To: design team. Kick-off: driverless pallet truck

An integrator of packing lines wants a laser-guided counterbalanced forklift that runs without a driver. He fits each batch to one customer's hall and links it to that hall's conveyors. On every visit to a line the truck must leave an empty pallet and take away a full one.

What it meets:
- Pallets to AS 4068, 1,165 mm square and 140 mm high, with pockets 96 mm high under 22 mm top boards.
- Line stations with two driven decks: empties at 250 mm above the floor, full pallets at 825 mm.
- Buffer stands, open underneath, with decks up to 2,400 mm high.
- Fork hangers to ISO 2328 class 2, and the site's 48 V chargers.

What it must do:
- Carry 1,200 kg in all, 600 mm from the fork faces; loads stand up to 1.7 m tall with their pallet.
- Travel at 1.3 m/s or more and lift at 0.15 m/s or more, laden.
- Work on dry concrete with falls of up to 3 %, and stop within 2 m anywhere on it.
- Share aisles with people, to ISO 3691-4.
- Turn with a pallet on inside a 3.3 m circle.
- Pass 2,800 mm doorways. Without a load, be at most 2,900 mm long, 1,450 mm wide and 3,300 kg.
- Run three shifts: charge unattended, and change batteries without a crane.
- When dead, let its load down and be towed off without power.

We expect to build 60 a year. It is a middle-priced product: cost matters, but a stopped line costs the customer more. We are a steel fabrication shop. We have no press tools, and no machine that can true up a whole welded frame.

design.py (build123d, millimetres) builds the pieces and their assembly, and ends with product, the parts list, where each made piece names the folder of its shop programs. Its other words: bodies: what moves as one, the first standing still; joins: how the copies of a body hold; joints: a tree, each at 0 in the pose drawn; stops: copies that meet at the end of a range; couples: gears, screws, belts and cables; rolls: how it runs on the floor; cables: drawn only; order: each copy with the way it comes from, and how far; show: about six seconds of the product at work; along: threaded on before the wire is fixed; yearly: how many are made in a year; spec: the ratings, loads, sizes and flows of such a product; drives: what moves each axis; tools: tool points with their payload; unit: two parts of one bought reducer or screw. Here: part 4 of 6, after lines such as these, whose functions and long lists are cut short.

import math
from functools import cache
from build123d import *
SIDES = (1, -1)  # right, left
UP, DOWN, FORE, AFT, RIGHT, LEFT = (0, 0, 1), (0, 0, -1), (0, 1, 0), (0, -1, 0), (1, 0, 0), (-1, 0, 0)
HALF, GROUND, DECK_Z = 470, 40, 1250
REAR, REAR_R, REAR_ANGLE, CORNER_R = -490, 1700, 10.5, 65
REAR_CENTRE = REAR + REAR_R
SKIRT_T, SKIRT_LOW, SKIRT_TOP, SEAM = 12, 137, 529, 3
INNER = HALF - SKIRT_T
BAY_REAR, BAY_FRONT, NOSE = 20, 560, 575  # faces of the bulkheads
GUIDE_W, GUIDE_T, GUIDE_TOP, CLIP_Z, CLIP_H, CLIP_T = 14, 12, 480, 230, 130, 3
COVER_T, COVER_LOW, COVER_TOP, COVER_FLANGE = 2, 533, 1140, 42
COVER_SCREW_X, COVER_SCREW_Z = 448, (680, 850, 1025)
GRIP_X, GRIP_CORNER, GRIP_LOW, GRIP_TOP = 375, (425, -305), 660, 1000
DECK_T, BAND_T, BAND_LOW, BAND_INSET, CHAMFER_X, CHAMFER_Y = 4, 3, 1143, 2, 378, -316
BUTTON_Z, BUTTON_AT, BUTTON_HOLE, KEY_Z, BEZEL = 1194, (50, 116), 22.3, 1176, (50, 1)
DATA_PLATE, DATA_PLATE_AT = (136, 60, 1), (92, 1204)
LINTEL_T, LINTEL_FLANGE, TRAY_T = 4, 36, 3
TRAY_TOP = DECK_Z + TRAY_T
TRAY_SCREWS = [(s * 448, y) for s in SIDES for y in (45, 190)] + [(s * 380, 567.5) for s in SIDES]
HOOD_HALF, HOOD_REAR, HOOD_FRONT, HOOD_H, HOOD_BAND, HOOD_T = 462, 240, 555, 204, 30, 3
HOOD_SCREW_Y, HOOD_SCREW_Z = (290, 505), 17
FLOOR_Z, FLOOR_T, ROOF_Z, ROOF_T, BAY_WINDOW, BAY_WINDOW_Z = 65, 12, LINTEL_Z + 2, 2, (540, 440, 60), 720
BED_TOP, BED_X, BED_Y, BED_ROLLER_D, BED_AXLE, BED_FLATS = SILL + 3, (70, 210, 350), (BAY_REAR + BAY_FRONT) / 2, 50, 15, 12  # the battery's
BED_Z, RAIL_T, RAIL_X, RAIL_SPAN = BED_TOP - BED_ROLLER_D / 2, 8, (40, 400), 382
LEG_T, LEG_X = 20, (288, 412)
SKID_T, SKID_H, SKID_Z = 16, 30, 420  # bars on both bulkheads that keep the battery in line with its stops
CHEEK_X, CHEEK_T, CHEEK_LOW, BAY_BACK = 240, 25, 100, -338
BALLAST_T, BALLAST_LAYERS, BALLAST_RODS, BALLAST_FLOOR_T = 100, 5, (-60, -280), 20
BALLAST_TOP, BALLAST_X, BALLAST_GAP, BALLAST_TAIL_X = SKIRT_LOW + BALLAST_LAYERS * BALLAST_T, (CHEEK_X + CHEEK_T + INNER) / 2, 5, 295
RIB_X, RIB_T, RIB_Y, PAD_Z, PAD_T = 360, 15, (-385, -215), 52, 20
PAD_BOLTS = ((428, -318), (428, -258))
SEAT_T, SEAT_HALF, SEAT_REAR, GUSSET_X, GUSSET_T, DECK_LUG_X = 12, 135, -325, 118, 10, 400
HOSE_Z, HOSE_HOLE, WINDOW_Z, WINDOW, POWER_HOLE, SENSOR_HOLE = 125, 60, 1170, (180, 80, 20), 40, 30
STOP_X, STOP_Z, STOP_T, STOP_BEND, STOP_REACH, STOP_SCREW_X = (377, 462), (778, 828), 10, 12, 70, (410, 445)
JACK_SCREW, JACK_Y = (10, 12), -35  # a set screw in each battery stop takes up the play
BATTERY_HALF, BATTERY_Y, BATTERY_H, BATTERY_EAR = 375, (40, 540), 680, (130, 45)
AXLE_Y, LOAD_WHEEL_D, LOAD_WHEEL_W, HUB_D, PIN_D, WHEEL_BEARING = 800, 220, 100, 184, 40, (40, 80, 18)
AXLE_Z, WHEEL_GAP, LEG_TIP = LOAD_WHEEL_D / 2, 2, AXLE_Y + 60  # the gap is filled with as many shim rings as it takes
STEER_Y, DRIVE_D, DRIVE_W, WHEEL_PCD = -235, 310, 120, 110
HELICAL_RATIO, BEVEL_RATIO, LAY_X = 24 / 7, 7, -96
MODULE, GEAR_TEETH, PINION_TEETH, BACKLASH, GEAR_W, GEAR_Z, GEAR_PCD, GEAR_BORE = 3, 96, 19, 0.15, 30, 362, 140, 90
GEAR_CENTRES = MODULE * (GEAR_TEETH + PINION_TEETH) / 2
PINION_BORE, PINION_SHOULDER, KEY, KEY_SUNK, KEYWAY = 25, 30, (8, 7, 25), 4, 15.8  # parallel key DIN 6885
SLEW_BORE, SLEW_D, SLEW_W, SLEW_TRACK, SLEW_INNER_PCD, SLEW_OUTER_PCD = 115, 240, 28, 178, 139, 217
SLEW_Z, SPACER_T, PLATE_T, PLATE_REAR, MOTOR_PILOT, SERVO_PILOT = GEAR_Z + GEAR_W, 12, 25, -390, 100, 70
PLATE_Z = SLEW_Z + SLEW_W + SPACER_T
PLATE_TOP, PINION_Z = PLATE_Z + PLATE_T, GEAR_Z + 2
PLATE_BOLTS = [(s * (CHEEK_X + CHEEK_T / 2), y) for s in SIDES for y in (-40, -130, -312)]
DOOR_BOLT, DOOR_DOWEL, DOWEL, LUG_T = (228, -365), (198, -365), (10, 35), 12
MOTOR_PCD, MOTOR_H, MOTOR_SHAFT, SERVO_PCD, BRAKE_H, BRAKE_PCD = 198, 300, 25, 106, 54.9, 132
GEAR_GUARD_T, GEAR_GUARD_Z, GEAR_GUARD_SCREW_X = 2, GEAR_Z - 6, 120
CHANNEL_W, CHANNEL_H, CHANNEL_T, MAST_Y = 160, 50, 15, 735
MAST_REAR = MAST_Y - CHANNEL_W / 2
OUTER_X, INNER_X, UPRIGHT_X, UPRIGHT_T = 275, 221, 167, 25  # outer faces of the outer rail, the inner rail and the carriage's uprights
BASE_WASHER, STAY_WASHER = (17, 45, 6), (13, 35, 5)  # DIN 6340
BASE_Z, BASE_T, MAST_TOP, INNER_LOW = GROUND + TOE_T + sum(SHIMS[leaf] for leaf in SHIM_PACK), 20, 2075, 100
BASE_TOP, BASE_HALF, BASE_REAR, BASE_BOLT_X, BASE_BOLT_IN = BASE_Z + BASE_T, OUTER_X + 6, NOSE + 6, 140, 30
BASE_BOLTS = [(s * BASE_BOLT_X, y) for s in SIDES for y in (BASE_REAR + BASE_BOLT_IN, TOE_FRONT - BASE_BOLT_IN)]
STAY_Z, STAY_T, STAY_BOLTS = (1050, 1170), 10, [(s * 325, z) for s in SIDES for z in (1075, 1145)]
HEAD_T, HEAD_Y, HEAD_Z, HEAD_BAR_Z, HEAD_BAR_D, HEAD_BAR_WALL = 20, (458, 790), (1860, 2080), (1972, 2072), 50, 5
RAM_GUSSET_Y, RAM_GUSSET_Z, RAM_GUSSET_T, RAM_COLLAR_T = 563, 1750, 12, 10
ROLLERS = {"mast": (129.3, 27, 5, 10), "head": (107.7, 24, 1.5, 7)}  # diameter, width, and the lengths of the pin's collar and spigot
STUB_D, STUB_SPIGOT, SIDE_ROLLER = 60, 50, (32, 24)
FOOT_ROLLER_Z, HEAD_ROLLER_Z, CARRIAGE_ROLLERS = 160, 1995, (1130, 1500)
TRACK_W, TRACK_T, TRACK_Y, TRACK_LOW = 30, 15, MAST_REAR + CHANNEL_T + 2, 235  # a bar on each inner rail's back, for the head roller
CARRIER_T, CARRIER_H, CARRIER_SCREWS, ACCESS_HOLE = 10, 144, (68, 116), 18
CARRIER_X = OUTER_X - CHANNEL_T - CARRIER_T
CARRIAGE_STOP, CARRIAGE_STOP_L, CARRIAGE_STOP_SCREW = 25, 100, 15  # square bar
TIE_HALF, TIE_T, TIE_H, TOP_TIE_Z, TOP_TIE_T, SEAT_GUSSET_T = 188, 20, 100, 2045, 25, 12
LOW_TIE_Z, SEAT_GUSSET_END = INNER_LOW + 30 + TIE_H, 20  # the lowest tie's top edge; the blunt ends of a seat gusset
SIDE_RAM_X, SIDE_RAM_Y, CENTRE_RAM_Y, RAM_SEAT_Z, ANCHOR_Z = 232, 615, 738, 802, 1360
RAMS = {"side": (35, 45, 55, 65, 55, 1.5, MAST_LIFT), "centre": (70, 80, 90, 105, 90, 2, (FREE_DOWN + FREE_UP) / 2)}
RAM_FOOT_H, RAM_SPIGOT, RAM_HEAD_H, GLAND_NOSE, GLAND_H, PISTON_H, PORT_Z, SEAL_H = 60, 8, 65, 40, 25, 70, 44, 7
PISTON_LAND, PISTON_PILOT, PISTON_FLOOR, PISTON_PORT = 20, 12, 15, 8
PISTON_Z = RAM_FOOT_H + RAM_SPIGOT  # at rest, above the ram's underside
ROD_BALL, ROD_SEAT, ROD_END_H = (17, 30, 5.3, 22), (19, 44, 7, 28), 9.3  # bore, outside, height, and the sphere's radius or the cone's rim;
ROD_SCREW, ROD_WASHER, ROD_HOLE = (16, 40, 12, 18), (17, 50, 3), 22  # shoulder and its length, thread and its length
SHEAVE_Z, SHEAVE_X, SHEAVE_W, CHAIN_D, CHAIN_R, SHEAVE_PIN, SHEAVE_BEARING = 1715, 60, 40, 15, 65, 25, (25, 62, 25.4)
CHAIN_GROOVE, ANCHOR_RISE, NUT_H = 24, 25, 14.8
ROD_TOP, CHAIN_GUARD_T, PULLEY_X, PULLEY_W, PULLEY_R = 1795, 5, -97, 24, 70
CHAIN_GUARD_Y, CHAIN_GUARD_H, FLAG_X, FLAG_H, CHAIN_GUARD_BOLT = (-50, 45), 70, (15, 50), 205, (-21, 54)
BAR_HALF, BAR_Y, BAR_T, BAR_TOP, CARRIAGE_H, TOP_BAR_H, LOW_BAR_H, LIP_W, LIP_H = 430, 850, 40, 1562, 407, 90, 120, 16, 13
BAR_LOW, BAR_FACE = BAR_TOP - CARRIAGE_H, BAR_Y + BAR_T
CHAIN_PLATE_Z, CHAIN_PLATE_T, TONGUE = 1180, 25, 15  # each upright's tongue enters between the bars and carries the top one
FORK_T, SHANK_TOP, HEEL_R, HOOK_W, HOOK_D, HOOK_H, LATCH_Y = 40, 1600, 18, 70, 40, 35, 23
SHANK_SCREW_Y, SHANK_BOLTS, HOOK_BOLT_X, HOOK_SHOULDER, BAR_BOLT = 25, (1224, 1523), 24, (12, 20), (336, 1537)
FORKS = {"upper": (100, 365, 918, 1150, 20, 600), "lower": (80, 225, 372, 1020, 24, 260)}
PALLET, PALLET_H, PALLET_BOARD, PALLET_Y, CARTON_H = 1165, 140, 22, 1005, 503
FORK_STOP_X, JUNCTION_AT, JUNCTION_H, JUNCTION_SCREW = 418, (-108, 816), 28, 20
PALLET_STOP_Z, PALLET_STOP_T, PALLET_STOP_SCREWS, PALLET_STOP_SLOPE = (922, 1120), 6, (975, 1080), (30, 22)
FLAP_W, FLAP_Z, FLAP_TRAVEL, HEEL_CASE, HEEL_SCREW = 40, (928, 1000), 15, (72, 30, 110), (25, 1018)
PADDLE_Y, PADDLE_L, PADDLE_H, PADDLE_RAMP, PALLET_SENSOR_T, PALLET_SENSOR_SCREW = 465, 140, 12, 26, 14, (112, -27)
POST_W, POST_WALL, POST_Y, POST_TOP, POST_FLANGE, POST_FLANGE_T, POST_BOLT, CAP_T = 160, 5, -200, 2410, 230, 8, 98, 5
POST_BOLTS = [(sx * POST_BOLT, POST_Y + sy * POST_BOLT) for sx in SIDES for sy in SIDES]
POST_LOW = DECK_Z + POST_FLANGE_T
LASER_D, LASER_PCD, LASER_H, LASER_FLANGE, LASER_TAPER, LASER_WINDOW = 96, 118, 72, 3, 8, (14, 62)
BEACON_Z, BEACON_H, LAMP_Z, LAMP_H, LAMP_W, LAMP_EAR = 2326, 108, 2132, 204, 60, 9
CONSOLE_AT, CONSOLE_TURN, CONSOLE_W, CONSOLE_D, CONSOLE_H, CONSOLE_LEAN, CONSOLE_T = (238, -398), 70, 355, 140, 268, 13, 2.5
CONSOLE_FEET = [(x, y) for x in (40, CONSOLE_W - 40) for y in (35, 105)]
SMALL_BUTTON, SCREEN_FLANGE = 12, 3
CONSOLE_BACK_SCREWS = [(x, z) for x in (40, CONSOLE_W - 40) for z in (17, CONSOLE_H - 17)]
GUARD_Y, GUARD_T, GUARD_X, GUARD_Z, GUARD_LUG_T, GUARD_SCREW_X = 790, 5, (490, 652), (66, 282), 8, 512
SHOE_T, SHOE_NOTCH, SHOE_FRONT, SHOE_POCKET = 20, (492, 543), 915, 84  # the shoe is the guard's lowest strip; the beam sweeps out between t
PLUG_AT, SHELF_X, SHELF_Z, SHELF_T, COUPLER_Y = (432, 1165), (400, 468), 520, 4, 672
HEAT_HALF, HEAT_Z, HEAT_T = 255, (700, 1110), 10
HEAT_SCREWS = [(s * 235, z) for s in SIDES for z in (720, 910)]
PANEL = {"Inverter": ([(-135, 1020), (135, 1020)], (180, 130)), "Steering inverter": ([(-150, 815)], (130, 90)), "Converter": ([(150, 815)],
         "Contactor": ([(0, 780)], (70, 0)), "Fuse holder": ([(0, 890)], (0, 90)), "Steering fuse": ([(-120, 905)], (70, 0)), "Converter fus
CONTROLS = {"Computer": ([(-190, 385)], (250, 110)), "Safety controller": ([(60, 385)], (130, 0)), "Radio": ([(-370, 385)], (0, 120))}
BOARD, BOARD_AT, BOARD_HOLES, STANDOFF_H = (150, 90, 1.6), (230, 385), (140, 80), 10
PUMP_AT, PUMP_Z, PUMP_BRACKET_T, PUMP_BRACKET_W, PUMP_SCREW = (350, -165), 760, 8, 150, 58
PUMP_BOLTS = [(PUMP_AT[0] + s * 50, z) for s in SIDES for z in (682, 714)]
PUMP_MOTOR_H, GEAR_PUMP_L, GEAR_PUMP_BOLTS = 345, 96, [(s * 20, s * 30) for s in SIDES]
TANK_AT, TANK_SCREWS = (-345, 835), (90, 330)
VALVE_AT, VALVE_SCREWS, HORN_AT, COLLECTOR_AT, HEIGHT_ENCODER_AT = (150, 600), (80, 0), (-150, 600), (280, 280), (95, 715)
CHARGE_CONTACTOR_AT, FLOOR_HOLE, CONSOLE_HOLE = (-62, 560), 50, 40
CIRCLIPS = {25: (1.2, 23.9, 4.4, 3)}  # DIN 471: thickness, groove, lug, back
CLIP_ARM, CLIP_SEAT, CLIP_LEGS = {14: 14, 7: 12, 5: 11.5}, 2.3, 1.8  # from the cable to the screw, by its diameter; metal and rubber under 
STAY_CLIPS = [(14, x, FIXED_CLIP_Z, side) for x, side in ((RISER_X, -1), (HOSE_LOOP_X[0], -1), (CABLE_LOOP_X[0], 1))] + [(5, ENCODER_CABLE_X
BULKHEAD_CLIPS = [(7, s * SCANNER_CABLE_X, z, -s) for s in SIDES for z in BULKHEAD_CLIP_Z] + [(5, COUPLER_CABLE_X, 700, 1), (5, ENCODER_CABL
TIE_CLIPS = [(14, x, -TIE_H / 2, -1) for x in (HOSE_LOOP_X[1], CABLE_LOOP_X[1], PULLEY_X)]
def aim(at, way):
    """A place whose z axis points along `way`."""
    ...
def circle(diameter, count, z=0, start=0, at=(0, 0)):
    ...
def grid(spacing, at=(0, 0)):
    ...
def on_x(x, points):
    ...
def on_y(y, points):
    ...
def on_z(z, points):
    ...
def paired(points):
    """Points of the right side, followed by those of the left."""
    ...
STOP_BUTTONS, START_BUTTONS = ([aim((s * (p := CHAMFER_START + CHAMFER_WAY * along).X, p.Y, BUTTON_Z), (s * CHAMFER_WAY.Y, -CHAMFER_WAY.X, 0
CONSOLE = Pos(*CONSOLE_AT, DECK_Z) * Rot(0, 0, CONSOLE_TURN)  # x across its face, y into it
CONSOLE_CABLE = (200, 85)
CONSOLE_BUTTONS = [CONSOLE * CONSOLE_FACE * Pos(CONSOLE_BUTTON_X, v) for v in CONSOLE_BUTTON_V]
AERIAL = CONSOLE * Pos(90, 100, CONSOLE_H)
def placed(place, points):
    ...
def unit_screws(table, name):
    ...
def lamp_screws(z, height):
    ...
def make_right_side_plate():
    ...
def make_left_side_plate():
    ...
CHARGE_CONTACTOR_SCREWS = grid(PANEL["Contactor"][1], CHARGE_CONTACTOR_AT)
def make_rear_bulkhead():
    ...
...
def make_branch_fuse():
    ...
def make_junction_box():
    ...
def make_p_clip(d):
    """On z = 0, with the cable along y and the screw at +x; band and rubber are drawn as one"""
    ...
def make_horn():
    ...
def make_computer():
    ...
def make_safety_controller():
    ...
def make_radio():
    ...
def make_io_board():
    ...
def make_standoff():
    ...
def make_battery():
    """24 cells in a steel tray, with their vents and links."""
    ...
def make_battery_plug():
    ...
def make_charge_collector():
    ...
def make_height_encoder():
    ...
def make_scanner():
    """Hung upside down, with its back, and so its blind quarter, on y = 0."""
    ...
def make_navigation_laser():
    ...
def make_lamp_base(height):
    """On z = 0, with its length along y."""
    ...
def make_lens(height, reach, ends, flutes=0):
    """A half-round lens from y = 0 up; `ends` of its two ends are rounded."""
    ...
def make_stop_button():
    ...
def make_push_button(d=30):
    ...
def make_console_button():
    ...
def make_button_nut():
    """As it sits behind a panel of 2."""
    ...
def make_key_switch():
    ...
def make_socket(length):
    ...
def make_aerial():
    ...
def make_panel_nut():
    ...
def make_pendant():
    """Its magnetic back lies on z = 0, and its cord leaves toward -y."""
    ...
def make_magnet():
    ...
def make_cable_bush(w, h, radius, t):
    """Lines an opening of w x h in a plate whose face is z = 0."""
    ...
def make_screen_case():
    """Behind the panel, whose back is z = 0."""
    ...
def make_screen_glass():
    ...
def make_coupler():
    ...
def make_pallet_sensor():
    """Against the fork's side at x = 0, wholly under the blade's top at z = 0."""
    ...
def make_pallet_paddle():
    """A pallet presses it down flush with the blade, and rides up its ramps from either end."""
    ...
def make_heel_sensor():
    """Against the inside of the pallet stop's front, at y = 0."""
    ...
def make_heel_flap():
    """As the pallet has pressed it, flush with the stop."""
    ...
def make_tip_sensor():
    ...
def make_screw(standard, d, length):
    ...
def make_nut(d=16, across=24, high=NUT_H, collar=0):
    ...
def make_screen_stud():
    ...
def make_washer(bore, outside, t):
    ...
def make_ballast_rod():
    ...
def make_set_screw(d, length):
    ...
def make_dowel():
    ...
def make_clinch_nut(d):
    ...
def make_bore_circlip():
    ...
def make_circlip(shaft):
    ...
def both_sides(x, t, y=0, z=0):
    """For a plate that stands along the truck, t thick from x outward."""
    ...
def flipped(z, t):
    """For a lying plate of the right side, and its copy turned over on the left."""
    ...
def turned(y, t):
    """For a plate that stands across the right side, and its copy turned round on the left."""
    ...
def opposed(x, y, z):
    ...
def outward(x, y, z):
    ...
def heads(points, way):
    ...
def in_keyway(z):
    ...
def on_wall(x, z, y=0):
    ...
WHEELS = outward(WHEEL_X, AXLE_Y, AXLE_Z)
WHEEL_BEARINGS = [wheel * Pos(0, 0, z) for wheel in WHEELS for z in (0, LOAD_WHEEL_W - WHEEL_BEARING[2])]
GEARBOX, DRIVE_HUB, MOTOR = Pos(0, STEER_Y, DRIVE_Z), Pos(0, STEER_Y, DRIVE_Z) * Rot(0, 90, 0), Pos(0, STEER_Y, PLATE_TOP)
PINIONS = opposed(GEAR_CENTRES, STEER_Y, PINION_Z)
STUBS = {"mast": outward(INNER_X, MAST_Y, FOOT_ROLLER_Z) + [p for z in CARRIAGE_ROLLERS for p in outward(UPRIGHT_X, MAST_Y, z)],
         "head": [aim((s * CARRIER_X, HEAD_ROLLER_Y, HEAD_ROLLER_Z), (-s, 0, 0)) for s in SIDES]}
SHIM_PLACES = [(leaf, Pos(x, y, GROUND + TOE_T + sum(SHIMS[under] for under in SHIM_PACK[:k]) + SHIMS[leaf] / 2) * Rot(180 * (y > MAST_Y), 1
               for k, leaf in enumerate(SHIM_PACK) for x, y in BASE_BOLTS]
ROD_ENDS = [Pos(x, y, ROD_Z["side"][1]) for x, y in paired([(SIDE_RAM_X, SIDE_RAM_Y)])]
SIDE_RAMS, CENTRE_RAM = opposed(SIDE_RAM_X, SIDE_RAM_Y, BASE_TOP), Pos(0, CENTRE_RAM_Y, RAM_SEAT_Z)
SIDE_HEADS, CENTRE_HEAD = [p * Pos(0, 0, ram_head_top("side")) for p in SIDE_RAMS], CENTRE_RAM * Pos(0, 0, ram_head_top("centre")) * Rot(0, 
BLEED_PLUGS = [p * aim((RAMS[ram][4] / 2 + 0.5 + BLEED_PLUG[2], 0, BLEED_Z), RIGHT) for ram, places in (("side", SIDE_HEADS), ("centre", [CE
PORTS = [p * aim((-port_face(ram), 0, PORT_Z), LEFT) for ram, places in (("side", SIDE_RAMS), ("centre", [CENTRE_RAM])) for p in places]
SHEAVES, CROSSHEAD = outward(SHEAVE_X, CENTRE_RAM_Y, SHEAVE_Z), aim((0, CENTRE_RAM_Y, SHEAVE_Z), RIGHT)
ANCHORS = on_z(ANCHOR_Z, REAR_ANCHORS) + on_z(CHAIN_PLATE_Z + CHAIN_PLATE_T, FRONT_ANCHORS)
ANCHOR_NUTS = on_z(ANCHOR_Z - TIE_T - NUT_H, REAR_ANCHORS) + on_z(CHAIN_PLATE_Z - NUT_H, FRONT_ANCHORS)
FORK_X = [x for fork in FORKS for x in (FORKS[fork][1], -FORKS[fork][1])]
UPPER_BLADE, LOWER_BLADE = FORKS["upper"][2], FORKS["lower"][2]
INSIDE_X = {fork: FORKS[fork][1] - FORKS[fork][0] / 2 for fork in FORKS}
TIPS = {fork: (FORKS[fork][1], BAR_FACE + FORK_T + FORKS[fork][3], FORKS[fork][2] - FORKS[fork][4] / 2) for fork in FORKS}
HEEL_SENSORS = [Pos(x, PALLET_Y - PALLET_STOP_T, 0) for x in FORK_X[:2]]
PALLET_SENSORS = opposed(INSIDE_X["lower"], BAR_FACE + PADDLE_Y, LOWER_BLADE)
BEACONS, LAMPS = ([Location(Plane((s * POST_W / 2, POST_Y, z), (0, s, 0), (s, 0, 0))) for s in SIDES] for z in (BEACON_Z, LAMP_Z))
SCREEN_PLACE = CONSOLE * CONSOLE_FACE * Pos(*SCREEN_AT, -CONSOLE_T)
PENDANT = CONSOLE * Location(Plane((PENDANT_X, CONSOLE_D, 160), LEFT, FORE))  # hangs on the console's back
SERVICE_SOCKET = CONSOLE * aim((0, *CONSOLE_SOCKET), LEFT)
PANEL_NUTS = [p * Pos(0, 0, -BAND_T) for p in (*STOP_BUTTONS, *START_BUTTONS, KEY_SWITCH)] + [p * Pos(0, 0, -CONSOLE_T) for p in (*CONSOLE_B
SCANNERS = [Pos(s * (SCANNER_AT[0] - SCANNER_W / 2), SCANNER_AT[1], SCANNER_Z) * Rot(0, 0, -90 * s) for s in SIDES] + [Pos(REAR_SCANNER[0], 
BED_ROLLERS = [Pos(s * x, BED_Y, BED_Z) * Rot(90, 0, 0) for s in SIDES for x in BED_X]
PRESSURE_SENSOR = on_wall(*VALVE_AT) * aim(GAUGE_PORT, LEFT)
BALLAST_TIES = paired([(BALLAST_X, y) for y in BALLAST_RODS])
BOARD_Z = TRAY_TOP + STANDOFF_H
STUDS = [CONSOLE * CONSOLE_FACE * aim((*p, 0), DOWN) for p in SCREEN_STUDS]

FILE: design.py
# their clips, the face's y, its way and the height from which the clips are measured
CLIP_FACES = ((STAY_CLIPS, NOSE + STAY_T, FORE, 0), (BULKHEAD_CLIPS, NOSE, FORE, 0), (TIE_CLIPS[:2], MAST_REAR - TIE_T, AFT, RAM_SEAT_Z - TIE_T), (TIE_CLIPS[2:], MAST_REAR, FORE, ANCHOR_Z - TIE_T))
CLIPS = {size: [Location(Plane((x, y, base + z), (side, 0, 0), way)) for clips, y, way, base in CLIP_FACES for d, x, z, side in clips if d == size] for size in CLIP_ARM}

# self-clinching nuts: thread, where each body bears, and the piece that each is pressed into
NUTS = {
    "Cover nut": (6, heads(paired([(COVER_SCREW_X, -COVER_T, z) for z in COVER_SCREW_Z]), AFT), ["Rear cover-1"] * 6),
    "Lintel nut": (6, heads(on_z(DECK_Z - LINTEL_T, TRAY_SCREWS[:4]), DOWN), ["Right lintel-1"] * 2 + ["Left lintel-1"] * 2),
    "Tray nut": (5, heads(on_z(DECK_Z, CONTROL_SCREWS), DOWN), ["Tray-1"] * len(CONTROL_SCREWS)),
    "Hood nut": (5, [Pos(0, 0, TRAY_TOP) * p * aim((0, 0, -HOOD_T - TRAY_T), DOWN) for p in HOOD_SCREWS], ["Hood bracket-1"] * 2 + ["Hood bracket-2"] * 2),
    "Console nut": (5, [CONSOLE * Pos(*p, CONSOLE_T) for p in CONSOLE_FEET], ["Console shell-1"] * 4),
    "Console back nut": (4, [CONSOLE * aim(p, AFT) for p in on_y(CONSOLE_D - 2 * CONSOLE_T, CONSOLE_BACK_SCREWS)], ["Console shell-1"] * 4),
}

# Standard, thread, length, and where each head bears. All are class 8.8 or better; those of the wheels, drive unit, mast and carriage are set with thread locker.
SCREWS = {
    "Pin screw": ("ISO4762", 10, 50, heads(paired([(x + LEG_T / 2, LEG_TIP, AXLE_Z) for x in LEG_X]), FORE)),
    "Wheel brake screw": ("ISO4762", 8, 35, [aim(p, (s, 0, 0)) for s in SIDES for p in on_x(s * (LEG_X[1] + LEG_T), WHEEL_BRAKE_SCREWS)]),
    "Pad screw": ("ISO4017", 12, 35, heads(on_z(PAD_Z, paired(PAD_BOLTS)), DOWN)),
    "Collector screw": ("ISO4762", 8, 20, heads(on_z(FLOOR_Z - 10, COLLECTOR_SCREWS), DOWN)),

    "Rear scanner screw": ("ISO4762", 8, 20, heads(on_y(BAY_BACK + GUARD_LUG_T, REAR_SCANNER_SCREWS), FORE)),
    "Guard screw": ("ISO7380", 8, 25, heads(on_y(GUARD_Y, paired(GUARD_SCREWS)), AFT)),
    "Wheel bolt": ("ISO4017", 12, 35, heads(placed(DRIVE_HUB, circle(WHEEL_PCD, 5, HUB_FACE + 15)), RIGHT)),
    "Gear screw": ("ISO4762", 10, 35, heads(circle(GEAR_PCD, 6, SLEW_Z - GEAR_RECESS, at=(0, STEER_Y)), UP)),
    "Outer ring screw": ("ISO4762", 8, 35, heads(circle(SLEW_OUTER_PCD, 12, SLEW_Z + SLEW_W - 8.6, at=(0, STEER_Y)), UP)),
    "Inner ring screw": ("ISO4762", 8, 55, heads(circle(SLEW_INNER_PCD, 12, PLATE_TOP, at=(0, STEER_Y)), UP)),
    "Motor screw": ("ISO4762", 10, 35, heads(circle(MOTOR_PCD, 4, PLATE_TOP + 15, 45, (0, STEER_Y)), UP)),
    "Brake screw": ("ISO4762", 6, 65, heads(circle(BRAKE_PCD, 3, PLATE_TOP + MOTOR_H + BRAKE_H, at=(0, STEER_Y)), UP)),
    "Encoder screw": ("ISO4762", 4, 10, heads(placed(MOTOR, on_z(MOTOR_H + BRAKE_H + 3, ENCODER_SCREWS)), UP)),
    "Steering screw": ("ISO4762", 8, 30, heads(paired(circle(SERVO_PCD, 4, PLATE_TOP + SERVO_FLANGE, 45, (GEAR_CENTRES, STEER_Y))), UP)),
    "Drive plate screw": ("ISO4762", 12, 45, heads(on_z(PLATE_TOP, PLATE_BOLTS), UP)),
    "Gear guard screw": ("ISO4762", 6, 10, heads(on_y(PLATE_REAR - GEAR_GUARD_T, GEAR_GUARD_SCREWS), AFT)),
    "Door screw": ("ISO4762", 12, 35, heads(on_z(PLATE_TOP + LUG_T, paired([DOOR_BOLT])), UP)),
    "Heat plate screw": ("ISO4762", 8, 25, heads(on_y(-HEAT_T, HEAT_SCREWS), AFT)),
    "Inverter screw": ("ISO4762", 6, 16, heads(on_y(-HEAT_T - 8, [p for name in PANEL if name not in ("Converter", "Contactor") for p in unit_screws(PANEL, name)]), AFT)),
    "Converter screw": ("ISO4762", 6, 12, heads(on_y(-HEAT_T - 4, unit_screws(PANEL, "Converter") + unit_screws(PANEL, "Contactor")) + on_y(-4, CHARGE_CONTACTOR_SCREWS), AFT)),
    "Tank screw": ("ISO4762", 8, 20, heads(on_y(-6, grid(TANK_SCREWS, TANK_AT)) + on_y(-4, [HORN_AT]), AFT)),
    "Valve screw": ("ISO4762", 8, 30, heads(on_y(-14, grid(VALVE_SCREWS, VALVE_AT)), AFT)),
    "Pump bracket screw": ("ISO4762", 10, 25, heads(on_y(-PUMP_BRACKET_T, PUMP_BOLTS), AFT)),
    "Pump screw": ("ISO4762", 8, 20, heads(on_z(PUMP_Z + 12, grid((2 * PUMP_SCREW, 2 * PUMP_SCREW), PUMP_AT)), UP)),
    "Gear pump bolt": ("ISO4762", 8, 110, heads(placed(Pos(*PUMP_AT, PUMP_Z - GEAR_PUMP_L), on_z(0, GEAR_PUMP_BOLTS)), DOWN)),
    "Piston screw": ("ISO4762", 12, 35, heads(paired([(SIDE_RAM_X, SIDE_RAM_Y, ROD_Z["side"][0] - PISTON_FLOOR)]) + [(0, CENTRE_RAM_Y, ROD_Z["centre"][0] - PISTON_FLOOR)], DOWN)),
    "Ram screw": ("ISO4762", 12, 35, heads(paired([(SIDE_RAM_X, SIDE_RAM_Y, BASE_Z)]) + [(0, CENTRE_RAM_Y, RAM_SEAT_Z - TIE_T)], DOWN)),
    "Carrier screw": ("ISO4762", 10, 20, [aim(p, (-s, 0, 0)) for s in SIDES for p in on_x(s * CARRIER_X, grid(CARRIER_SCREWS, (MAST_Y, HEAD_ROLLER_Z)))]),
    "Chain guard screw": ("ISO4762", 8, 16, heads([(x, CENTRE_RAM_Y + y, ROD_TOP + CHAIN_GUARD_T) for x, y in GUARD_PLATE_SCREWS], UP)),
    "Chain guard bolt": ("ISO4017", 8, 12, heads(on_y(CENTRE_RAM_Y + CHAIN_GUARD_Y[0], [(CHAIN_GUARD_BOLT[0], ROD_TOP + CHAIN_GUARD_BOLT[1])]), AFT)),
    "Carriage stop screw": ("ISO4762", 10, 40, [aim((s * (CARRIAGE_STOP_X - CARRIAGE_STOP / 2), MAST_Y + k * CARRIAGE_STOP_SCREW, CARRIAGE_STOP_Z), (-s, 0, 0)) for s in SIDES for k in SIDES]),
    "Tee screw": ("ISO4762", 6, 20, heads(on_z(BASE_TOP + 10, TEE_SCREWS) + on_z(BASE_TOP + 5, HEIGHT_ENCODER_SCREWS), UP)),
    "Mast foot bolt": ("ISO4017", 16, 50, heads(on_z(BASE_TOP + BASE_WASHER[2], BASE_BOLTS), UP)),
    "Mast stay bolt": ("ISO4017", 12, 30, heads(on_y(NOSE + STAY_T + STAY_WASHER[2], STAY_BOLTS), FORE)),
    "Fork stop screw": ("ISO4762", 10, 16, heads(on_z(BAR_TOP - LIP_H, FORK_STOPS), UP)),
    "Junction screw": ("ISO4762", 5, 35, heads(on_z(CHAIN_PLATE_Z + CHAIN_PLATE_T + JUNCTION_H, JUNCTION_SCREWS), UP)),
    "Clip screw": ("ISO4762", 5, 10, [p * Pos(arm, 0, CLIP_LEGS) for d, arm in CLIP_ARM.items() for p in CLIPS[d]]),
    "Pallet stop screw": ("ISO7380", 10, 20, [aim((x + s * (FORKS["upper"][0] / 2 + PALLET_STOP_T), BAR_FACE + SHANK_SCREW_Y, z), (s, 0, 0)) for x in FORK_X[:2] for s in SIDES for z in PALLET_STOP_SCREWS]),
    "Heel sensor screw": ("ISO7380", 5, 16, [p * aim(at, FORE) for p in HEEL_SENSORS for at in on_y(PALLET_STOP_T, paired([HEEL_SCREW]))]),
    "Pallet sensor screw": ("ISO7380", 5, 20, [aim((s * (INSIDE_X["lower"] - PALLET_SENSOR_T), BAR_FACE + y, z), (-s, 0, 0)) for s in SIDES for y, z in PALLET_SENSOR_SCREWS]),
    "Shank bolt": ("ISO4017", 10, 16, [aim((s * (INSIDE_X["upper"] + FORKS["upper"][0]), BAR_FACE + SHANK_SCREW_Y, z), (s, 0, 0)) for s in SIDES for z in SHANK_BOLTS]),
    "Hook bolt": ("ISO4017", 10, 16, heads(paired([(FORKS["upper"][1] + HOOK_BOLT_X, BAR_FACE - HOOK_D, HOOK_BOLT_Z)]), AFT)),
    "Bar bolt": ("ISO4017", 10, 16, heads(on_y(BAR_Y, paired([BAR_BOLT])), AFT)),
    "Cover screw": ("ISO4762", 6, 30, heads(paired([(COVER_SCREW_X, BAY_REAR, z) for z in COVER_SCREW_Z]), FORE)),
    "Battery stop screw": ("ISO7380", 8, 20, heads(on_y(BAY_FRONT - STOP_T, STOP_SCREWS), AFT)),
    "Plug screw": ("ISO4762", 6, 20, heads(on_y(NOSE + 10, PLUG_SCREWS), FORE)),
    "Shelf screw": ("ISO4762", 6, 16, heads(on_y(NOSE + SHELF_T, SHELF_SCREWS), FORE)),
    "Coupler screw": ("ISO4762", 5, 12, heads(on_z(SHELF_Z - SHELF_T, COUPLER_SCREWS), DOWN)),
    "Tray screw": ("ISO7380", 6, 12, heads(on_z(TRAY_TOP, TRAY_SCREWS) + on_z(DECK_Z, DECK_SCREWS), UP)),
    "Control screw": ("ISO4762", 5, 10, heads(on_z(TRAY_TOP + 3, CONTROL_SCREWS), UP)),
    "Board screw": ("ISO4762", 3, 6, heads(on_z(BOARD_Z + BOARD[2], grid(BOARD_HOLES, BOARD_AT)), UP)),
    "Hood screw": ("ISO7380", 5, 10, [Pos(0, 0, TRAY_TOP) * p for p in HOOD_SCREWS]),
    "Console back screw": ("ISO7380", 4, 8, [CONSOLE * aim(p, FORE) for p in on_y(CONSOLE_D, CONSOLE_BACK_SCREWS)]),
    "Console screw": ("ISO4762", 5, 10, [CONSOLE * aim(p, DOWN) for p in on_z(-DECK_T, CONSOLE_FEET)]),
    "Post screw": ("ISO7380", 10, 25, heads(on_z(POST_LOW, POST_BOLTS), UP)),
    "Laser screw": ("ISO7380", 5, 8, heads(circle(LASER_PCD, 4, POST_TOP + 3, 45, (0, POST_Y)), UP)),
    "Lamp screw": ("ISO7380", 5, 12, [p * Pos(0, y, 6) for places, height in ((BEACONS, BEACON_H), (LAMPS, LAMP_H)) for p in places for y in lamp_screws(0, height)]),
}


def screws(name):
    return [place * make_screw(*SCREWS[name][:3]) for place in SCREWS[name][3]]


def clinch_nuts(name):
    return [place * make_clinch_nut(NUTS[name][0]) for place in NUTS[name][1]]


if __name__ == "__main__":
    assembly = Compound(children=[
        Pos(0, 0, FLOOR_Z) * make_floor(),  # Floor-1
        Pos() * make_rear_bulkhead(),  # Rear bulkhead-1
        Pos(0, BAY_FRONT, 0) * make_front_bulkhead(),  # Front bulkhead-1
        Pos(HALF, 0, 0) * make_right_side_plate(),  # Right side plate-1
        Pos(-HALF, 0, 0) * make_left_side_plate(),  # Left side plate-1
        *[Pos(0, BED_Y + s * (RAIL_SPAN + RAIL_T) / 2, 0) * Rot(0, 0, turn) * make_battery_rail() for turn in (0, 180) for s in SIDES],  # Battery rail
        *[p * make_bed_axle() for p in BED_ROLLERS],  # Bed axle
        *[p * make_bed_roller() for p in BED_ROLLERS],  # Bed roller
        Pos(0, 0, ROOF_Z) * make_bay_roof(),  # Bay roof-1
        *[Pos(x, y, 0) * make_gate_guide() for x in (INNER - GUIDE_T, -INNER) for y in (BAY_REAR, BAY_FRONT - GUIDE_W)],  # Gate guide
        *[Pos(0, y, SKID_Z) * Rot(0, 0, turn) * make_battery_skid() for y, turn in ((BAY_REAR + SKID_T / 2, 0), (BAY_FRONT - SKID_T / 2, 180))],  # Battery skid
        Pos(0, 0, GROUND) * make_toe_plate(),  # Toe plate-1
        *[p * make_inner_leg_plate() for p in both_sides(LEG_X[0], LEG_T)],  # Inner leg plate
        *[p * make_outer_leg_plate() for p in both_sides(LEG_X[1], LEG_T)],  # Outer leg plate
        *[p * make_cheek() for p in both_sides(CHEEK_X, CHEEK_T)],  # Cheek
        *[Pos(x, 0, SKIRT_LOW - BALLAST_FLOOR_T) * make_ballast_floor() for x, y in BALLAST_TIES[::2]],  # Ballast floor
        *[p * make_foot_rib() for p in both_sides(RIB_X, RIB_T)],  # Foot rib
        *[p * Pos(FOOT_SEAT_X, 0, 0) * make_foot_seat() for p in flipped(PAD_Z + PAD_T, PAD_T)],  # Foot seat
        Pos(0, BAY_BACK, 0) * make_scanner_lug(),  # Scanner lug-1
        *[p * make_guard_lug() for p in turned(GUARD_Y + GUARD_T, GUARD_LUG_T)],  # Guard lug
        *[p * make_scanner_shoe() for p in flipped(GROUND - SHOE_T, SHOE_T)],  # Scanner shoe
        *[p * make_post_gusset() for p in both_sides(GUSSET_X, GUSSET_T, 0, DECK_Z - DECK_T - SEAT_T)],  # Post gusset
        Pos(0, 0, DECK_Z - DECK_T - SEAT_T) * make_post_seat(),  # Post seat-1
        *[Pos(s * DECK_LUG_X, 0, DECK_Z - DECK_T - SEAT_T) * make_deck_lug() for s in SIDES],  # Deck lug
        Pos(HALF, BAY_REAR, 0) * make_right_lintel(),  # Right lintel-1
        Pos(-HALF, BAY_REAR, 0) * make_left_lintel(),  # Left lintel-1
        Location(Plane((HALF, *DATA_PLATE_AT), FORE, RIGHT)) * make_data_plate(),  # Data plate-1
        *[p * make_stabiliser_pad() for p in flipped(PAD_Z, PAD_T)],  # Stabiliser pad
        *[p * make_ballast_plate() for k in range(BALLAST_LAYERS) for p in flipped(SKIRT_LOW + k * BALLAST_T, BALLAST_T)],  # Ballast plate
        *[Pos(x, y, BALLAST_TOP + 21) * make_ballast_rod() for x, y in BALLAST_TIES],  # Ballast rod
        *[Pos(x, y, BALLAST_TOP) * make_washer(17, 30, 3) for x, y in BALLAST_TIES],  # Ballast washer
        *[Pos(x, y, BALLAST_TOP + 3) * make_nut() for x, y in BALLAST_TIES],  # Ballast nut
        *[p * make_wheel_hub() for p in WHEELS],  # Wheel hub
        *[p * make_load_tyre() for p in WHEELS],  # Load tyre
        *[p * make_wheel_brake() for p in WHEELS],  # Wheel brake
        *[p * make_bearing_ring(*WHEEL_BEARING, True) for p in WHEEL_BEARINGS],  # Wheel bearing outer ring
        *[p * make_bearing_ring(*WHEEL_BEARING, False) for p in WHEEL_BEARINGS],  # Wheel bearing inner ring
        *[p * Pos(0, 0, WHEEL_BEARING[2]) * make_wheel_sleeve() for p in WHEELS],  # Wheel sleeve
        *[p * Pos(0, 0, z) * make_washer(PIN_D, PIN_D + 10, 1) for p in WHEELS for k in range(WHEEL_GAP) for z in (-1 - k, LOAD_WHEEL_W + k)],  # Wheel shim
        *[p * make_wheel_pin() for p in outward(LEG_X[0], AXLE_Y, AXLE_Z)],  # Wheel pin
        GEARBOX * make_gearbox_case(),  # Gearbox case-1
        GEARBOX * make_gearbox_input(),  # Gearbox input-1
        GEARBOX * Pos(LAY_X, 0, 0) * make_gearbox_layshaft(),  # Gearbox layshaft-1
        DRIVE_HUB * make_gearbox_output(),  # Gearbox output-1
        DRIVE_HUB * make_drive_rim(),  # Drive rim-1
        DRIVE_HUB * make_drive_tyre(),  # Drive tyre-1
        Pos(0, STEER_Y, GEAR_Z) * make_ring_gear(),  # Ring gear-1
        Pos(0, STEER_Y, SLEW_Z) * make_slew_ring(True),  # Slewing bearing outer ring-1
        Pos(0, STEER_Y, SLEW_Z) * make_slew_ring(False),  # Slewing bearing inner ring-1
        Pos(0, STEER_Y, SLEW_Z + SLEW_W) * make_slew_spacer(),  # Slew spacer-1
        Pos(0, 0, PLATE_Z) * make_drive_plate(),  # Drive plate-1
        Pos() * make_gear_guard(),  # Gear guard-1
        MOTOR * make_traction_stator(),  # Traction motor stator-1
        MOTOR * make_traction_rotor(),  # Traction motor rotor-1
        MOTOR * Pos(0, 0, MOTOR_H) * make_brake_body(),  # Brake body-1
        MOTOR * Pos(0, 0, MOTOR_H) * make_brake_disc(),  # Brake disc-1
        MOTOR * Pos(0, 0, MOTOR_H + BRAKE_H) * make_motor_encoder(),  # Motor encoder-1
        MOTOR * Pos(GEAR_CENTRES, 0, 0) * make_steering_motor(),  # Steering motor-1
        MOTOR * Pos(-GEAR_CENTRES, 0, 0) * make_steering_encoder(),  # Steering encoder-1
        PINIONS[0] * make_servo_shaft(),  # Steering motor shaft-1
        PINIONS[1] * make_servo_shaft(),  # Steering encoder shaft-1
        *[p * make_pinion() for p in PINIONS],  # Pinion
        *[p * in_keyway((GEAR_W - KEY[2]) / 2) * make_key() for p in PINIONS],  # Pinion key
        MOTOR * in_keyway(MOTOR_H + 0.5) * make_key(),  # Brake key-1
        *[p * Pos(0, 0, -CIRCLIPS[PINION_BORE][0]) * make_circlip(PINION_BORE) for p in PINIONS],  # Pinion circlip
        *[p * make_shim(leaf) for leaf, p in SHIM_PLACES if leaf == "thick"],  # Thick shim
        *[p * make_shim(leaf) for leaf, p in SHIM_PLACES if leaf == "thin"],  # Thin shim
        Pos(0, 0, BASE_Z) * make_mast_base(),  # Mast base-1
        *[p * make_washer(*BASE_WASHER) for p in heads(on_z(BASE_TOP, BASE_BOLTS), UP)],  # Mast foot washer
        *[p * make_washer(*STAY_WASHER) for p in heads(on_y(NOSE + STAY_T, STAY_BOLTS), FORE)],  # Mast stay washer
        *[p * make_outer_rail() for p in opposed(OUTER_X, MAST_Y, BASE_TOP)],  # Outer rail
        *[p * make_stay_plate() for p in both_sides(OUTER_X, HEAD_T)],  # Stay plate
        Pos(0, NOSE, 0) * make_stay_tie(),  # Stay tie-1
        *[p * make_head_plate() for p in both_sides(OUTER_X, HEAD_T)],  # Head plate
        Pos(0, HEAD_Y[0] + 10 + HEAD_BAR_D / 2, sum(HEAD_BAR_Z) / 2) * make_head_bar(),  # Head bar-1
        *[p * make_ram_gusset() for p in turned(RAM_GUSSET_Y, RAM_GUSSET_T)],  # Ram gusset
        *[p * make_ram_collar() for p in flipped(RAM_GUSSET_Z, RAM_COLLAR_T)],  # Ram collar
        *[p * make_inner_rail() for p in opposed(INNER_X, MAST_Y, INNER_LOW)],  # Inner rail
        *[p * make_inner_track() for p in opposed(INNER_X, TRACK_Y + TRACK_T / 2, TRACK_LOW)],  # Inner track
        *[Pos(0, MAST_REAR, z) * make_inner_tie() for z in (LOW_TIE_Z, RAM_SEAT_Z - TIE_T, ANCHOR_Z - TIE_T)],  # Inner tie
        Pos(0, 0, TOP_TIE_Z) * make_top_tie(),  # Top tie-1
        Pos(0, 0, RAM_SEAT_Z - TIE_T) * make_ram_seat(),  # Ram seat-1
        *[p * make_seat_gusset() for p in both_sides(32, SEAT_GUSSET_T, 0, RAM_SEAT_Z - TIE_T)],  # Seat gusset
        Pos(0, 0, ANCHOR_Z - TIE_T) * make_anchor_plate(),  # Anchor plate-1
        *[p * make_roller_stub("mast") for p in STUBS["mast"]],  # Roller stub
        *[p * Pos(0, 0, ROLLERS["mast"][2]) * make_bearing_ring(STUB_D, *ROLLERS["mast"][:2], True) for p in STUBS["mast"]],  # Mast roller
        *[p * make_roller_carrier() for p in both_sides(CARRIER_X, CARRIER_T, 0, HEAD_ROLLER_Z)],  # Roller carrier
        *[p * make_roller_stub("head") for p in STUBS["head"]],  # Head roller stub
        *[p * Pos(0, 0, ROLLERS["head"][2]) * make_bearing_ring(STUB_D, *ROLLERS["head"][:2], True) for p in STUBS["head"]],  # Head roller
        *[p * make_carriage_stop() for p in opposed(CARRIAGE_STOP_X, MAST_Y, CARRIAGE_STOP_Z)],  # Carriage stop
        *[p * make_ram_foot("side") for p in SIDE_RAMS],  # Side ram foot
        *[p * Pos(0, 0, RAM_FOOT_H) * make_ram_tube("side") for p in SIDE_RAMS],  # Side ram tube
        *[p * make_ram_head("side") for p in SIDE_HEADS],  # Side ram head
        *[p * make_gland("side") for p in SIDE_HEADS],  # Side ram gland
        *[p * make_guide_bush("side") for p in SIDE_HEADS],  # Side ram bush
        *[p * Pos(0, 0, -ORING_GROOVE / 2) * make_oring(*gland_oring("side")) for p in SIDE_HEADS],  # Side ram O-ring
        *[p * Pos(0, 0, SEAL_Z) * make_rod_seal(RAMS["side"][0]) for p in SIDE_HEADS],  # Side ram seal
        *[p * Pos(0, 0, WIPER_Z) * make_wiper(RAMS["side"][0]) for p in SIDE_HEADS],  # Side ram wiper
        *[p * Pos(0, 0, PISTON_Z) * make_piston("side") for p in SIDE_RAMS],  # Side ram piston
        *[p * Pos(0, 0, ROD_Z["side"][0] - BASE_TOP) * make_rod("side") for p in SIDE_RAMS],  # Side ram rod
        *[p * make_rod_ball() for p in ROD_ENDS],  # Rod ball washer
        *[p * Pos(0, 0, ROD_END_H - ROD_SEAT[2]) * make_rod_seat() for p in ROD_ENDS],  # Rod seat

        *[p * Pos(0, 0, ROD_END_H + TOP_TIE_T) * make_washer(*ROD_WASHER) for p in ROD_ENDS],  # Rod washer
        *[p * make_rod_screw() for p in ROD_ENDS],  # Rod screw
        CENTRE_RAM * make_ram_foot("centre"),  # Centre ram foot-1
        CENTRE_RAM * Pos(0, 0, RAM_FOOT_H) * make_ram_tube("centre"),  # Centre ram tube-1
        CENTRE_HEAD * make_ram_head("centre"),  # Centre ram head-1
        CENTRE_HEAD * make_gland("centre"),  # Centre ram gland-1
        CENTRE_HEAD * make_guide_bush("centre"),  # Centre ram bush-1
        CENTRE_HEAD * Pos(0, 0, -ORING_GROOVE / 2) * make_oring(*gland_oring("centre")),  # Centre ram O-ring-1
        CENTRE_HEAD * Pos(0, 0, SEAL_Z) * make_rod_seal(RAMS["centre"][0]),  # Centre ram seal-1
        CENTRE_HEAD * Pos(0, 0, WIPER_Z) * make_wiper(RAMS["centre"][0]),  # Centre ram wiper-1
        Pos(0, CENTRE_RAM_Y, CENTRE_PISTON_Z) * make_piston("centre"),  # Centre ram piston-1
        Pos(0, CENTRE_RAM_Y, ROD_Z["centre"][0]) * make_rod("centre"),  # Centre ram rod-1
        *[p * make_port_fitting() for p in PORTS],  # Port fitting
        *[p * make_set_screw(*BLEED_PLUG[::2]) for p in BLEED_PLUGS],  # Bleed plug
        CROSSHEAD * make_sheave_pin(),  # Sheave pin-1
        *[p * make_sheave_spacer() for p in outward(RAMS["centre"][0] / 2, CENTRE_RAM_Y, SHEAVE_Z)],  # Sheave spacer
        *[p * make_sheave() for p in SHEAVES],  # Sheave
        *[p * Pos(0, 0, -SHEAVE_BEARING[2] / 2) * make_bearing_ring(*SHEAVE_BEARING, True) for p in SHEAVES],  # Sheave bearing outer ring
        *[p * Pos(0, 0, -SHEAVE_BEARING[2] / 2) * make_bearing_ring(*SHEAVE_BEARING, False) for p in SHEAVES],  # Sheave bearing inner ring
        *[p * Pos(0, 0, SHEAVE_BEARING[2] / 2) * make_bore_circlip() for p in SHEAVES],  # Bore circlip
        aim((-BEARING_X[1], CENTRE_RAM_Y, SHEAVE_Z), LEFT) * make_sheave_spacer(),  # Sheave spacer-3
        CROSSHEAD * Pos(0, 0, PULLEY_X) * make_cable_pulley(),  # Cable pulley-1
        *[CROSSHEAD * Pos(0, 0, x) * make_circlip(SHEAVE_PIN) for x in (BEARING_X[1], PULLEY_OUT - CIRCLIPS[SHEAVE_PIN][0])],  # Sheave circlip
        Pos(0, CENTRE_RAM_Y, ROD_TOP) * make_chain_guard(),  # Chain guard-1
        *[Pos(x, y, z + ANCHOR_RISE) * make_chain_anchor() for x, y, z in ANCHORS],  # Chain anchor
        *[Pos(*p) * make_nut() for p in ANCHOR_NUTS + ANCHORS],  # Anchor nut
        Pos(0, BAR_FACE, BAR_TOP) * make_top_bar(),  # Top bar-1
        Pos(0, BAR_FACE, BAR_LOW) * Rot(0, 180, 0) * make_low_bar(),  # Low bar-1
        *[p * make_upright() for p in both_sides(UPRIGHT_X - UPRIGHT_T, UPRIGHT_T)],  # Upright
        Pos(0, 0, CHAIN_PLATE_Z) * make_chain_plate(),  # Chain plate-1
        Pos(*JUNCTION_AT, CHAIN_PLATE_Z + CHAIN_PLATE_T) * make_junction_box(),  # Junction box-1
        *[Pos(x, BAR_FACE, 0) * make_fork("upper") for x in FORK_X[:2]],  # Upper fork
        *[Pos(x, BAR_FACE, 0) * make_fork("lower") for x in FORK_X[2:]],  # Lower fork
        *[Pos(x, LATCH_X[0][1], BAR_TOP + HOOK_TOP) * make_latch_pin() for x in FORK_X],  # Latch pin
        *[Pos(x, BAR_FACE, 0) * make_pallet_stop() for x in FORK_X[:2]],  # Pallet stop
        *[p * make_pallet_sensor() for p in PALLET_SENSORS],  # Pallet sensor
        *[p * make_pallet_paddle() for p in PALLET_SENSORS],  # Pallet paddle
        *[aim(p, FORE) * make_tip_sensor() for fork in FORKS for p in paired([TIPS[fork]])],  # Tip sensor
        *[p * make_heel_sensor() for p in HEEL_SENSORS],  # Heel sensor
        *[p * make_heel_flap() for p in HEEL_SENSORS],  # Heel flap
        Pos(0, PALLET_Y, UPPER_BLADE) * make_pallet(),  # Pallet-1
        Pos(0, PALLET_Y + 16, UPPER_BLADE + PALLET_BOARD) * make_cartons(),  # Cartons-1
        Pos(0, REAR_CENTRE, 0) * make_skirt_door(),  # Skirt door-1
        *[p * make_door_lug() for p in flipped(PLATE_TOP, LUG_T)],  # Door lug
        *[Pos(*p, PLATE_TOP + LUG_T - DOWEL[1]) * make_dowel() for p in paired([DOOR_DOWEL])],  # Door dowel
        *[p * make_battery_gate() for p in both_sides(INNER, SKIRT_T)],  # Battery gate
        *[Pos(s * INNER, y, CLIP_Z + CLIP_H / 2) * Rot(180 * (y > BAY_REAR), 180 * (s < 0), 0) * make_gate_clip() for s in SIDES for y in (BAY_REAR, BAY_FRONT)],  # Gate clip
        *[p * make_battery_stop() for p in (Pos(0, BAY_FRONT, 0), Pos(0, BAY_FRONT, sum(STOP_Z)) * Rot(0, 180, 0))],  # Battery stop
        *[p * make_set_screw(*JACK_SCREW) for p in outward(BATTERY_HALF + JACK_SCREW[1], BAY_FRONT + JACK_Y, sum(STOP_Z) / 2)],  # Battery jack screw
        Pos(0, 0, COVER_LOW) * make_rear_cover(),  # Rear cover-1
        *[p * make_grip_wall() for p in flipped((GRIP_LOW + GRIP_TOP) / 2, 0)],  # Grip wall
        *[p * make_corner_ledge() for z in (GRIP_LOW - COVER_T, GRIP_TOP, COVER_TOP - COVER_T) for p in flipped(z, COVER_T)],  # Corner ledge
        Pos(0, 0, BAND_LOW) * make_deck_band(),  # Deck band-1
        Pos(0, 0, DECK_Z - DECK_T) * make_deck_top(),  # Deck top-1
        Pos(0, 0, DECK_Z) * make_tray(),  # Tray-1
        *[p * make_hood_bracket() for p in opposed(HOOD_BRACKET_X, sum(HOOD_SCREW_Y) / 2, TRAY_TOP)],  # Hood bracket
        Pos(0, 0, TRAY_TOP) * make_hood(),  # Hood-1
        *[p * make_scanner_guard() for p in turned(GUARD_Y, GUARD_T)],  # Scanner guard
        Pos() * make_coupler_shelf(),  # Coupler shelf-1
        Pos(0, POST_Y, DECK_Z) * make_post_flange(),  # Post flange-1
        Pos(0, POST_Y, POST_LOW) * make_post(),  # Post-1
        Pos(0, POST_Y, POST_TOP - CAP_T) * make_post_cap(),  # Post cap-1
        CONSOLE * make_console_shell(),  # Console shell-1
        CONSOLE * make_console_left_side(),  # Console left side-1
        CONSOLE * Pos(CONSOLE_W - CONSOLE_T, 0, 0) * make_console_right_side(),  # Console right side-1
        CONSOLE * Pos(0, CONSOLE_D, 0) * make_console_back(),  # Console back-1
        Pos() * make_heat_plate(),  # Heat plate-1
        Pos(PUMP_AT[0], 0, PUMP_Z) * make_pump_bracket(),  # Pump bracket-1
        Pos(*PUMP_AT, PUMP_Z) * make_pump_motor(),  # Pump motor-1
        Pos(*PUMP_AT, PUMP_Z) * make_gear_pump(),  # Gear pump-1
        on_wall(*TANK_AT) * make_oil_tank(),  # Oil tank-1
        on_wall(*VALVE_AT) * make_valve_block(),  # Valve block-1
        PRESSURE_SENSOR * make_pressure_sensor(),  # Pressure sensor-1
        Pos(*TEE_AT, BASE_TOP) * make_hose_tee(),  # Hose tee-1
        *[on_wall(*p, -HEAT_T) * make_inverter("Inverter") for p in PANEL["Inverter"][0]],  # Inverter
        on_wall(*PANEL["Steering inverter"][0][0], -HEAT_T) * make_inverter("Steering inverter"),  # Steering inverter-1
        on_wall(*PANEL["Converter"][0][0], -HEAT_T) * make_converter(),  # Converter-1
        *[p * make_contactor() for p in (on_wall(*PANEL["Contactor"][0][0], -HEAT_T), on_wall(*CHARGE_CONTACTOR_AT))],  # Contactor
        on_wall(*PANEL["Fuse holder"][0][0], -HEAT_T) * make_fuse_holder(),  # Fuse holder-1
        on_wall(*PANEL["Steering fuse"][0][0], -HEAT_T) * make_branch_fuse(),  # Steering fuse-1
        on_wall(*PANEL["Converter fuse"][0][0], -HEAT_T) * make_branch_fuse(),  # Converter fuse-1
        on_wall(*HORN_AT) * make_horn(),  # Horn-1
        Pos(*CONTROLS["Computer"][0][0], TRAY_TOP) * make_computer(),  # Computer-1
        Pos(*CONTROLS["Safety controller"][0][0], TRAY_TOP) * make_safety_controller(),  # Safety controller-1
        Pos(*CONTROLS["Radio"][0][0], TRAY_TOP) * make_radio(),  # Radio-1
        Pos(*BOARD_AT, BOARD_Z) * make_io_board(),  # IO board-1
        *[Pos(*p, TRAY_TOP) * make_standoff() for p in grid(BOARD_HOLES, BOARD_AT)],  # Standoff
        Pos(0, 0, BED_TOP) * make_battery(),  # Battery-1
        Pos(PLUG_AT[0], NOSE, PLUG_AT[1]) * Rot(-90, 0, 0) * make_battery_plug(),  # Battery plug-1
        Pos(*COLLECTOR_AT, FLOOR_Z) * Rot(180, 0, 0) * make_charge_collector(),  # Charge collector-1
        Pos(*HEIGHT_ENCODER_AT, BASE_TOP) * make_height_encoder(),  # Height encoder-1
        *[p * make_scanner() for p in SCANNERS],  # Safety scanner
        Pos(sum(SHELF_X) / 2, COUPLER_Y, SHELF_Z) * make_coupler(),  # Data coupler-1
        Pos(0, POST_Y, POST_TOP) * make_navigation_laser(),  # Navigation laser-1
        *[p * make_lamp_base(BEACON_H) for p in BEACONS],  # Beacon base
        *[p * Pos(0, -BEACON_H / 2, 0) * make_lens(BEACON_H, 62, 2, 8) for p in BEACONS],  # Beacon lens
        *[p * make_lamp_base(LAMP_H) for p in LAMPS],  # Lamp base
        *[p * make_lens(LAMP_H / 2, 70, 1) for p in LAMPS],  # Red lens
        *[p * Rot(0, 0, 180) * make_lens(LAMP_H / 2, 70, 1) for p in LAMPS],  # Amber lens
        *[p * make_washer(BUTTON_HOLE, *BEZEL) for p in STOP_BUTTONS + START_BUTTONS],  # Button bezel
        *[p * Pos(0, 0, BEZEL[1]) * make_stop_button() for p in STOP_BUTTONS],  # Stop button
        *[p * Pos(0, 0, BEZEL[1]) * make_push_button(40) for p in START_BUTTONS],  # Start button
        Pos(0, REAR + BAND_INSET, KEY_Z) * Rot(90, 0, 0) * make_key_switch(),  # Key switch-1
        CONSOLE_BUTTONS[0] * make_push_button(),  # Ready lamp-1
        *[p * make_console_button() for p in CONSOLE_BUTTONS[1:3]],  # Console button
        *[p * Pos(0, 0, 2 - CONSOLE_T) * make_button_nut() for p in CONSOLE_BUTTONS[1:3]],  # Button nut
        CONSOLE_BUTTONS[3] * make_socket(45),  # Pendant socket-1
        SERVICE_SOCKET * make_socket(14),  # Service socket-1
        AERIAL * make_aerial(),  # Aerial-1
        *[p * make_panel_nut() for p in PANEL_NUTS],  # Panel nut
        PENDANT * make_pendant(),  # Pendant-1
        PENDANT * make_magnet(),  # Pendant magnet-1
        on_wall(0, WINDOW_Z) * make_cable_bush(*WINDOW, BAY_REAR),  # Window grommet-1
        *[p * make_cable_bush(HOSE_HOLE, HOSE_HOLE, 0, BAY_REAR) for p in (on_wall(0, HOSE_Z), on_wall(0, HOSE_Z, BAY_FRONT))],  # Hose grommet
        on_wall(PLUG_AT[0], CABLE_Z, BAY_FRONT) * make_cable_bush(POWER_HOLE, POWER_HOLE, 0, NOSE - BAY_FRONT - 1),  # Power grommet-1
        *[on_wall(x, CABLE_Z, BAY_FRONT) * make_cable_bush(SENSOR_HOLE, SENSOR_HOLE, 0, NOSE - BAY_FRONT) for x in SENSOR_HOLE_X],  # Sensor grommet
        Pos(*COLLECTOR_AT, FLOOR_Z + FLOOR_T) * make_cable_bush(FLOOR_HOLE, FLOOR_HOLE, 0, FLOOR_T - 2),  # Floor grommet-1
        CONSOLE * Pos(*CONSOLE_CABLE, CONSOLE_T) * make_cable_bush(CONSOLE_HOLE, CONSOLE_HOLE, 0, CONSOLE_T + DECK_T),  # Console grommet-1
        Pos(*TRAY_SLOT_AT, TRAY_TOP) * make_cable_bush(*TRAY_SLOT, TRAY_T),  # Tray grommet-1
        Pos(0, BAY_FRONT, 0) * make_notch_strip(),  # Notch strip-1
        *[p * make_p_clip(14) for p in CLIPS[14]],  # Large clip
        *[p * make_p_clip(7) for p in CLIPS[7]],  # Medium clip
        *[p * make_p_clip(5) for p in CLIPS[5]],  # Small clip
        SCREEN_PLACE * make_screen_case(),  # Screen case-1
        SCREEN_PLACE * make_screen_glass(),  # Screen glass-1
        *[p * make_screen_stud() for p in STUDS],  # Screen stud
        *[p * Pos(0, 0, CONSOLE_T + SCREEN_FLANGE) * make_nut(4, 7, 3.2, 1.8) for p in STUDS],  # Screen nut
        *clinch_nuts("Cover nut"),  # Cover nut
        *clinch_nuts("Lintel nut"),  # Lintel nut
        *clinch_nuts("Tray nut"),  # Tray nut
        *clinch_nuts("Hood nut"),  # Hood nut
        *clinch_nuts("Console nut"),  # Console nut
        *clinch_nuts("Console back nut"),  # Console back nut
        *screws("Pin screw"),  # Pin screw
        *screws("Wheel brake screw"),  # Wheel brake screw
        *screws("Pad screw"),  # Pad screw
        *screws("Collector screw"),  # Collector screw
        *screws("Rear scanner screw"),  # Rear scanner screw
        *screws("Guard screw"),  # Guard screw
        *screws("Wheel bolt"),  # Wheel bolt
        *screws("Gear screw"),  # Gear screw
        *screws("Outer ring screw"),  # Outer ring screw
        *screws("Inner ring screw"),  # Inner ring screw
        *screws("Motor screw"),  # Motor screw
        *screws("Brake screw"),  # Brake screw
        *screws("Encoder screw"),  # Encoder screw
        *screws("Steering screw"),  # Steering screw
        *screws("Drive plate screw"),  # Drive plate screw
        *screws("Gear guard screw"),  # Gear guard screw
        *screws("Door screw"),  # Door screw
        *screws("Heat plate screw"),  # Heat plate screw
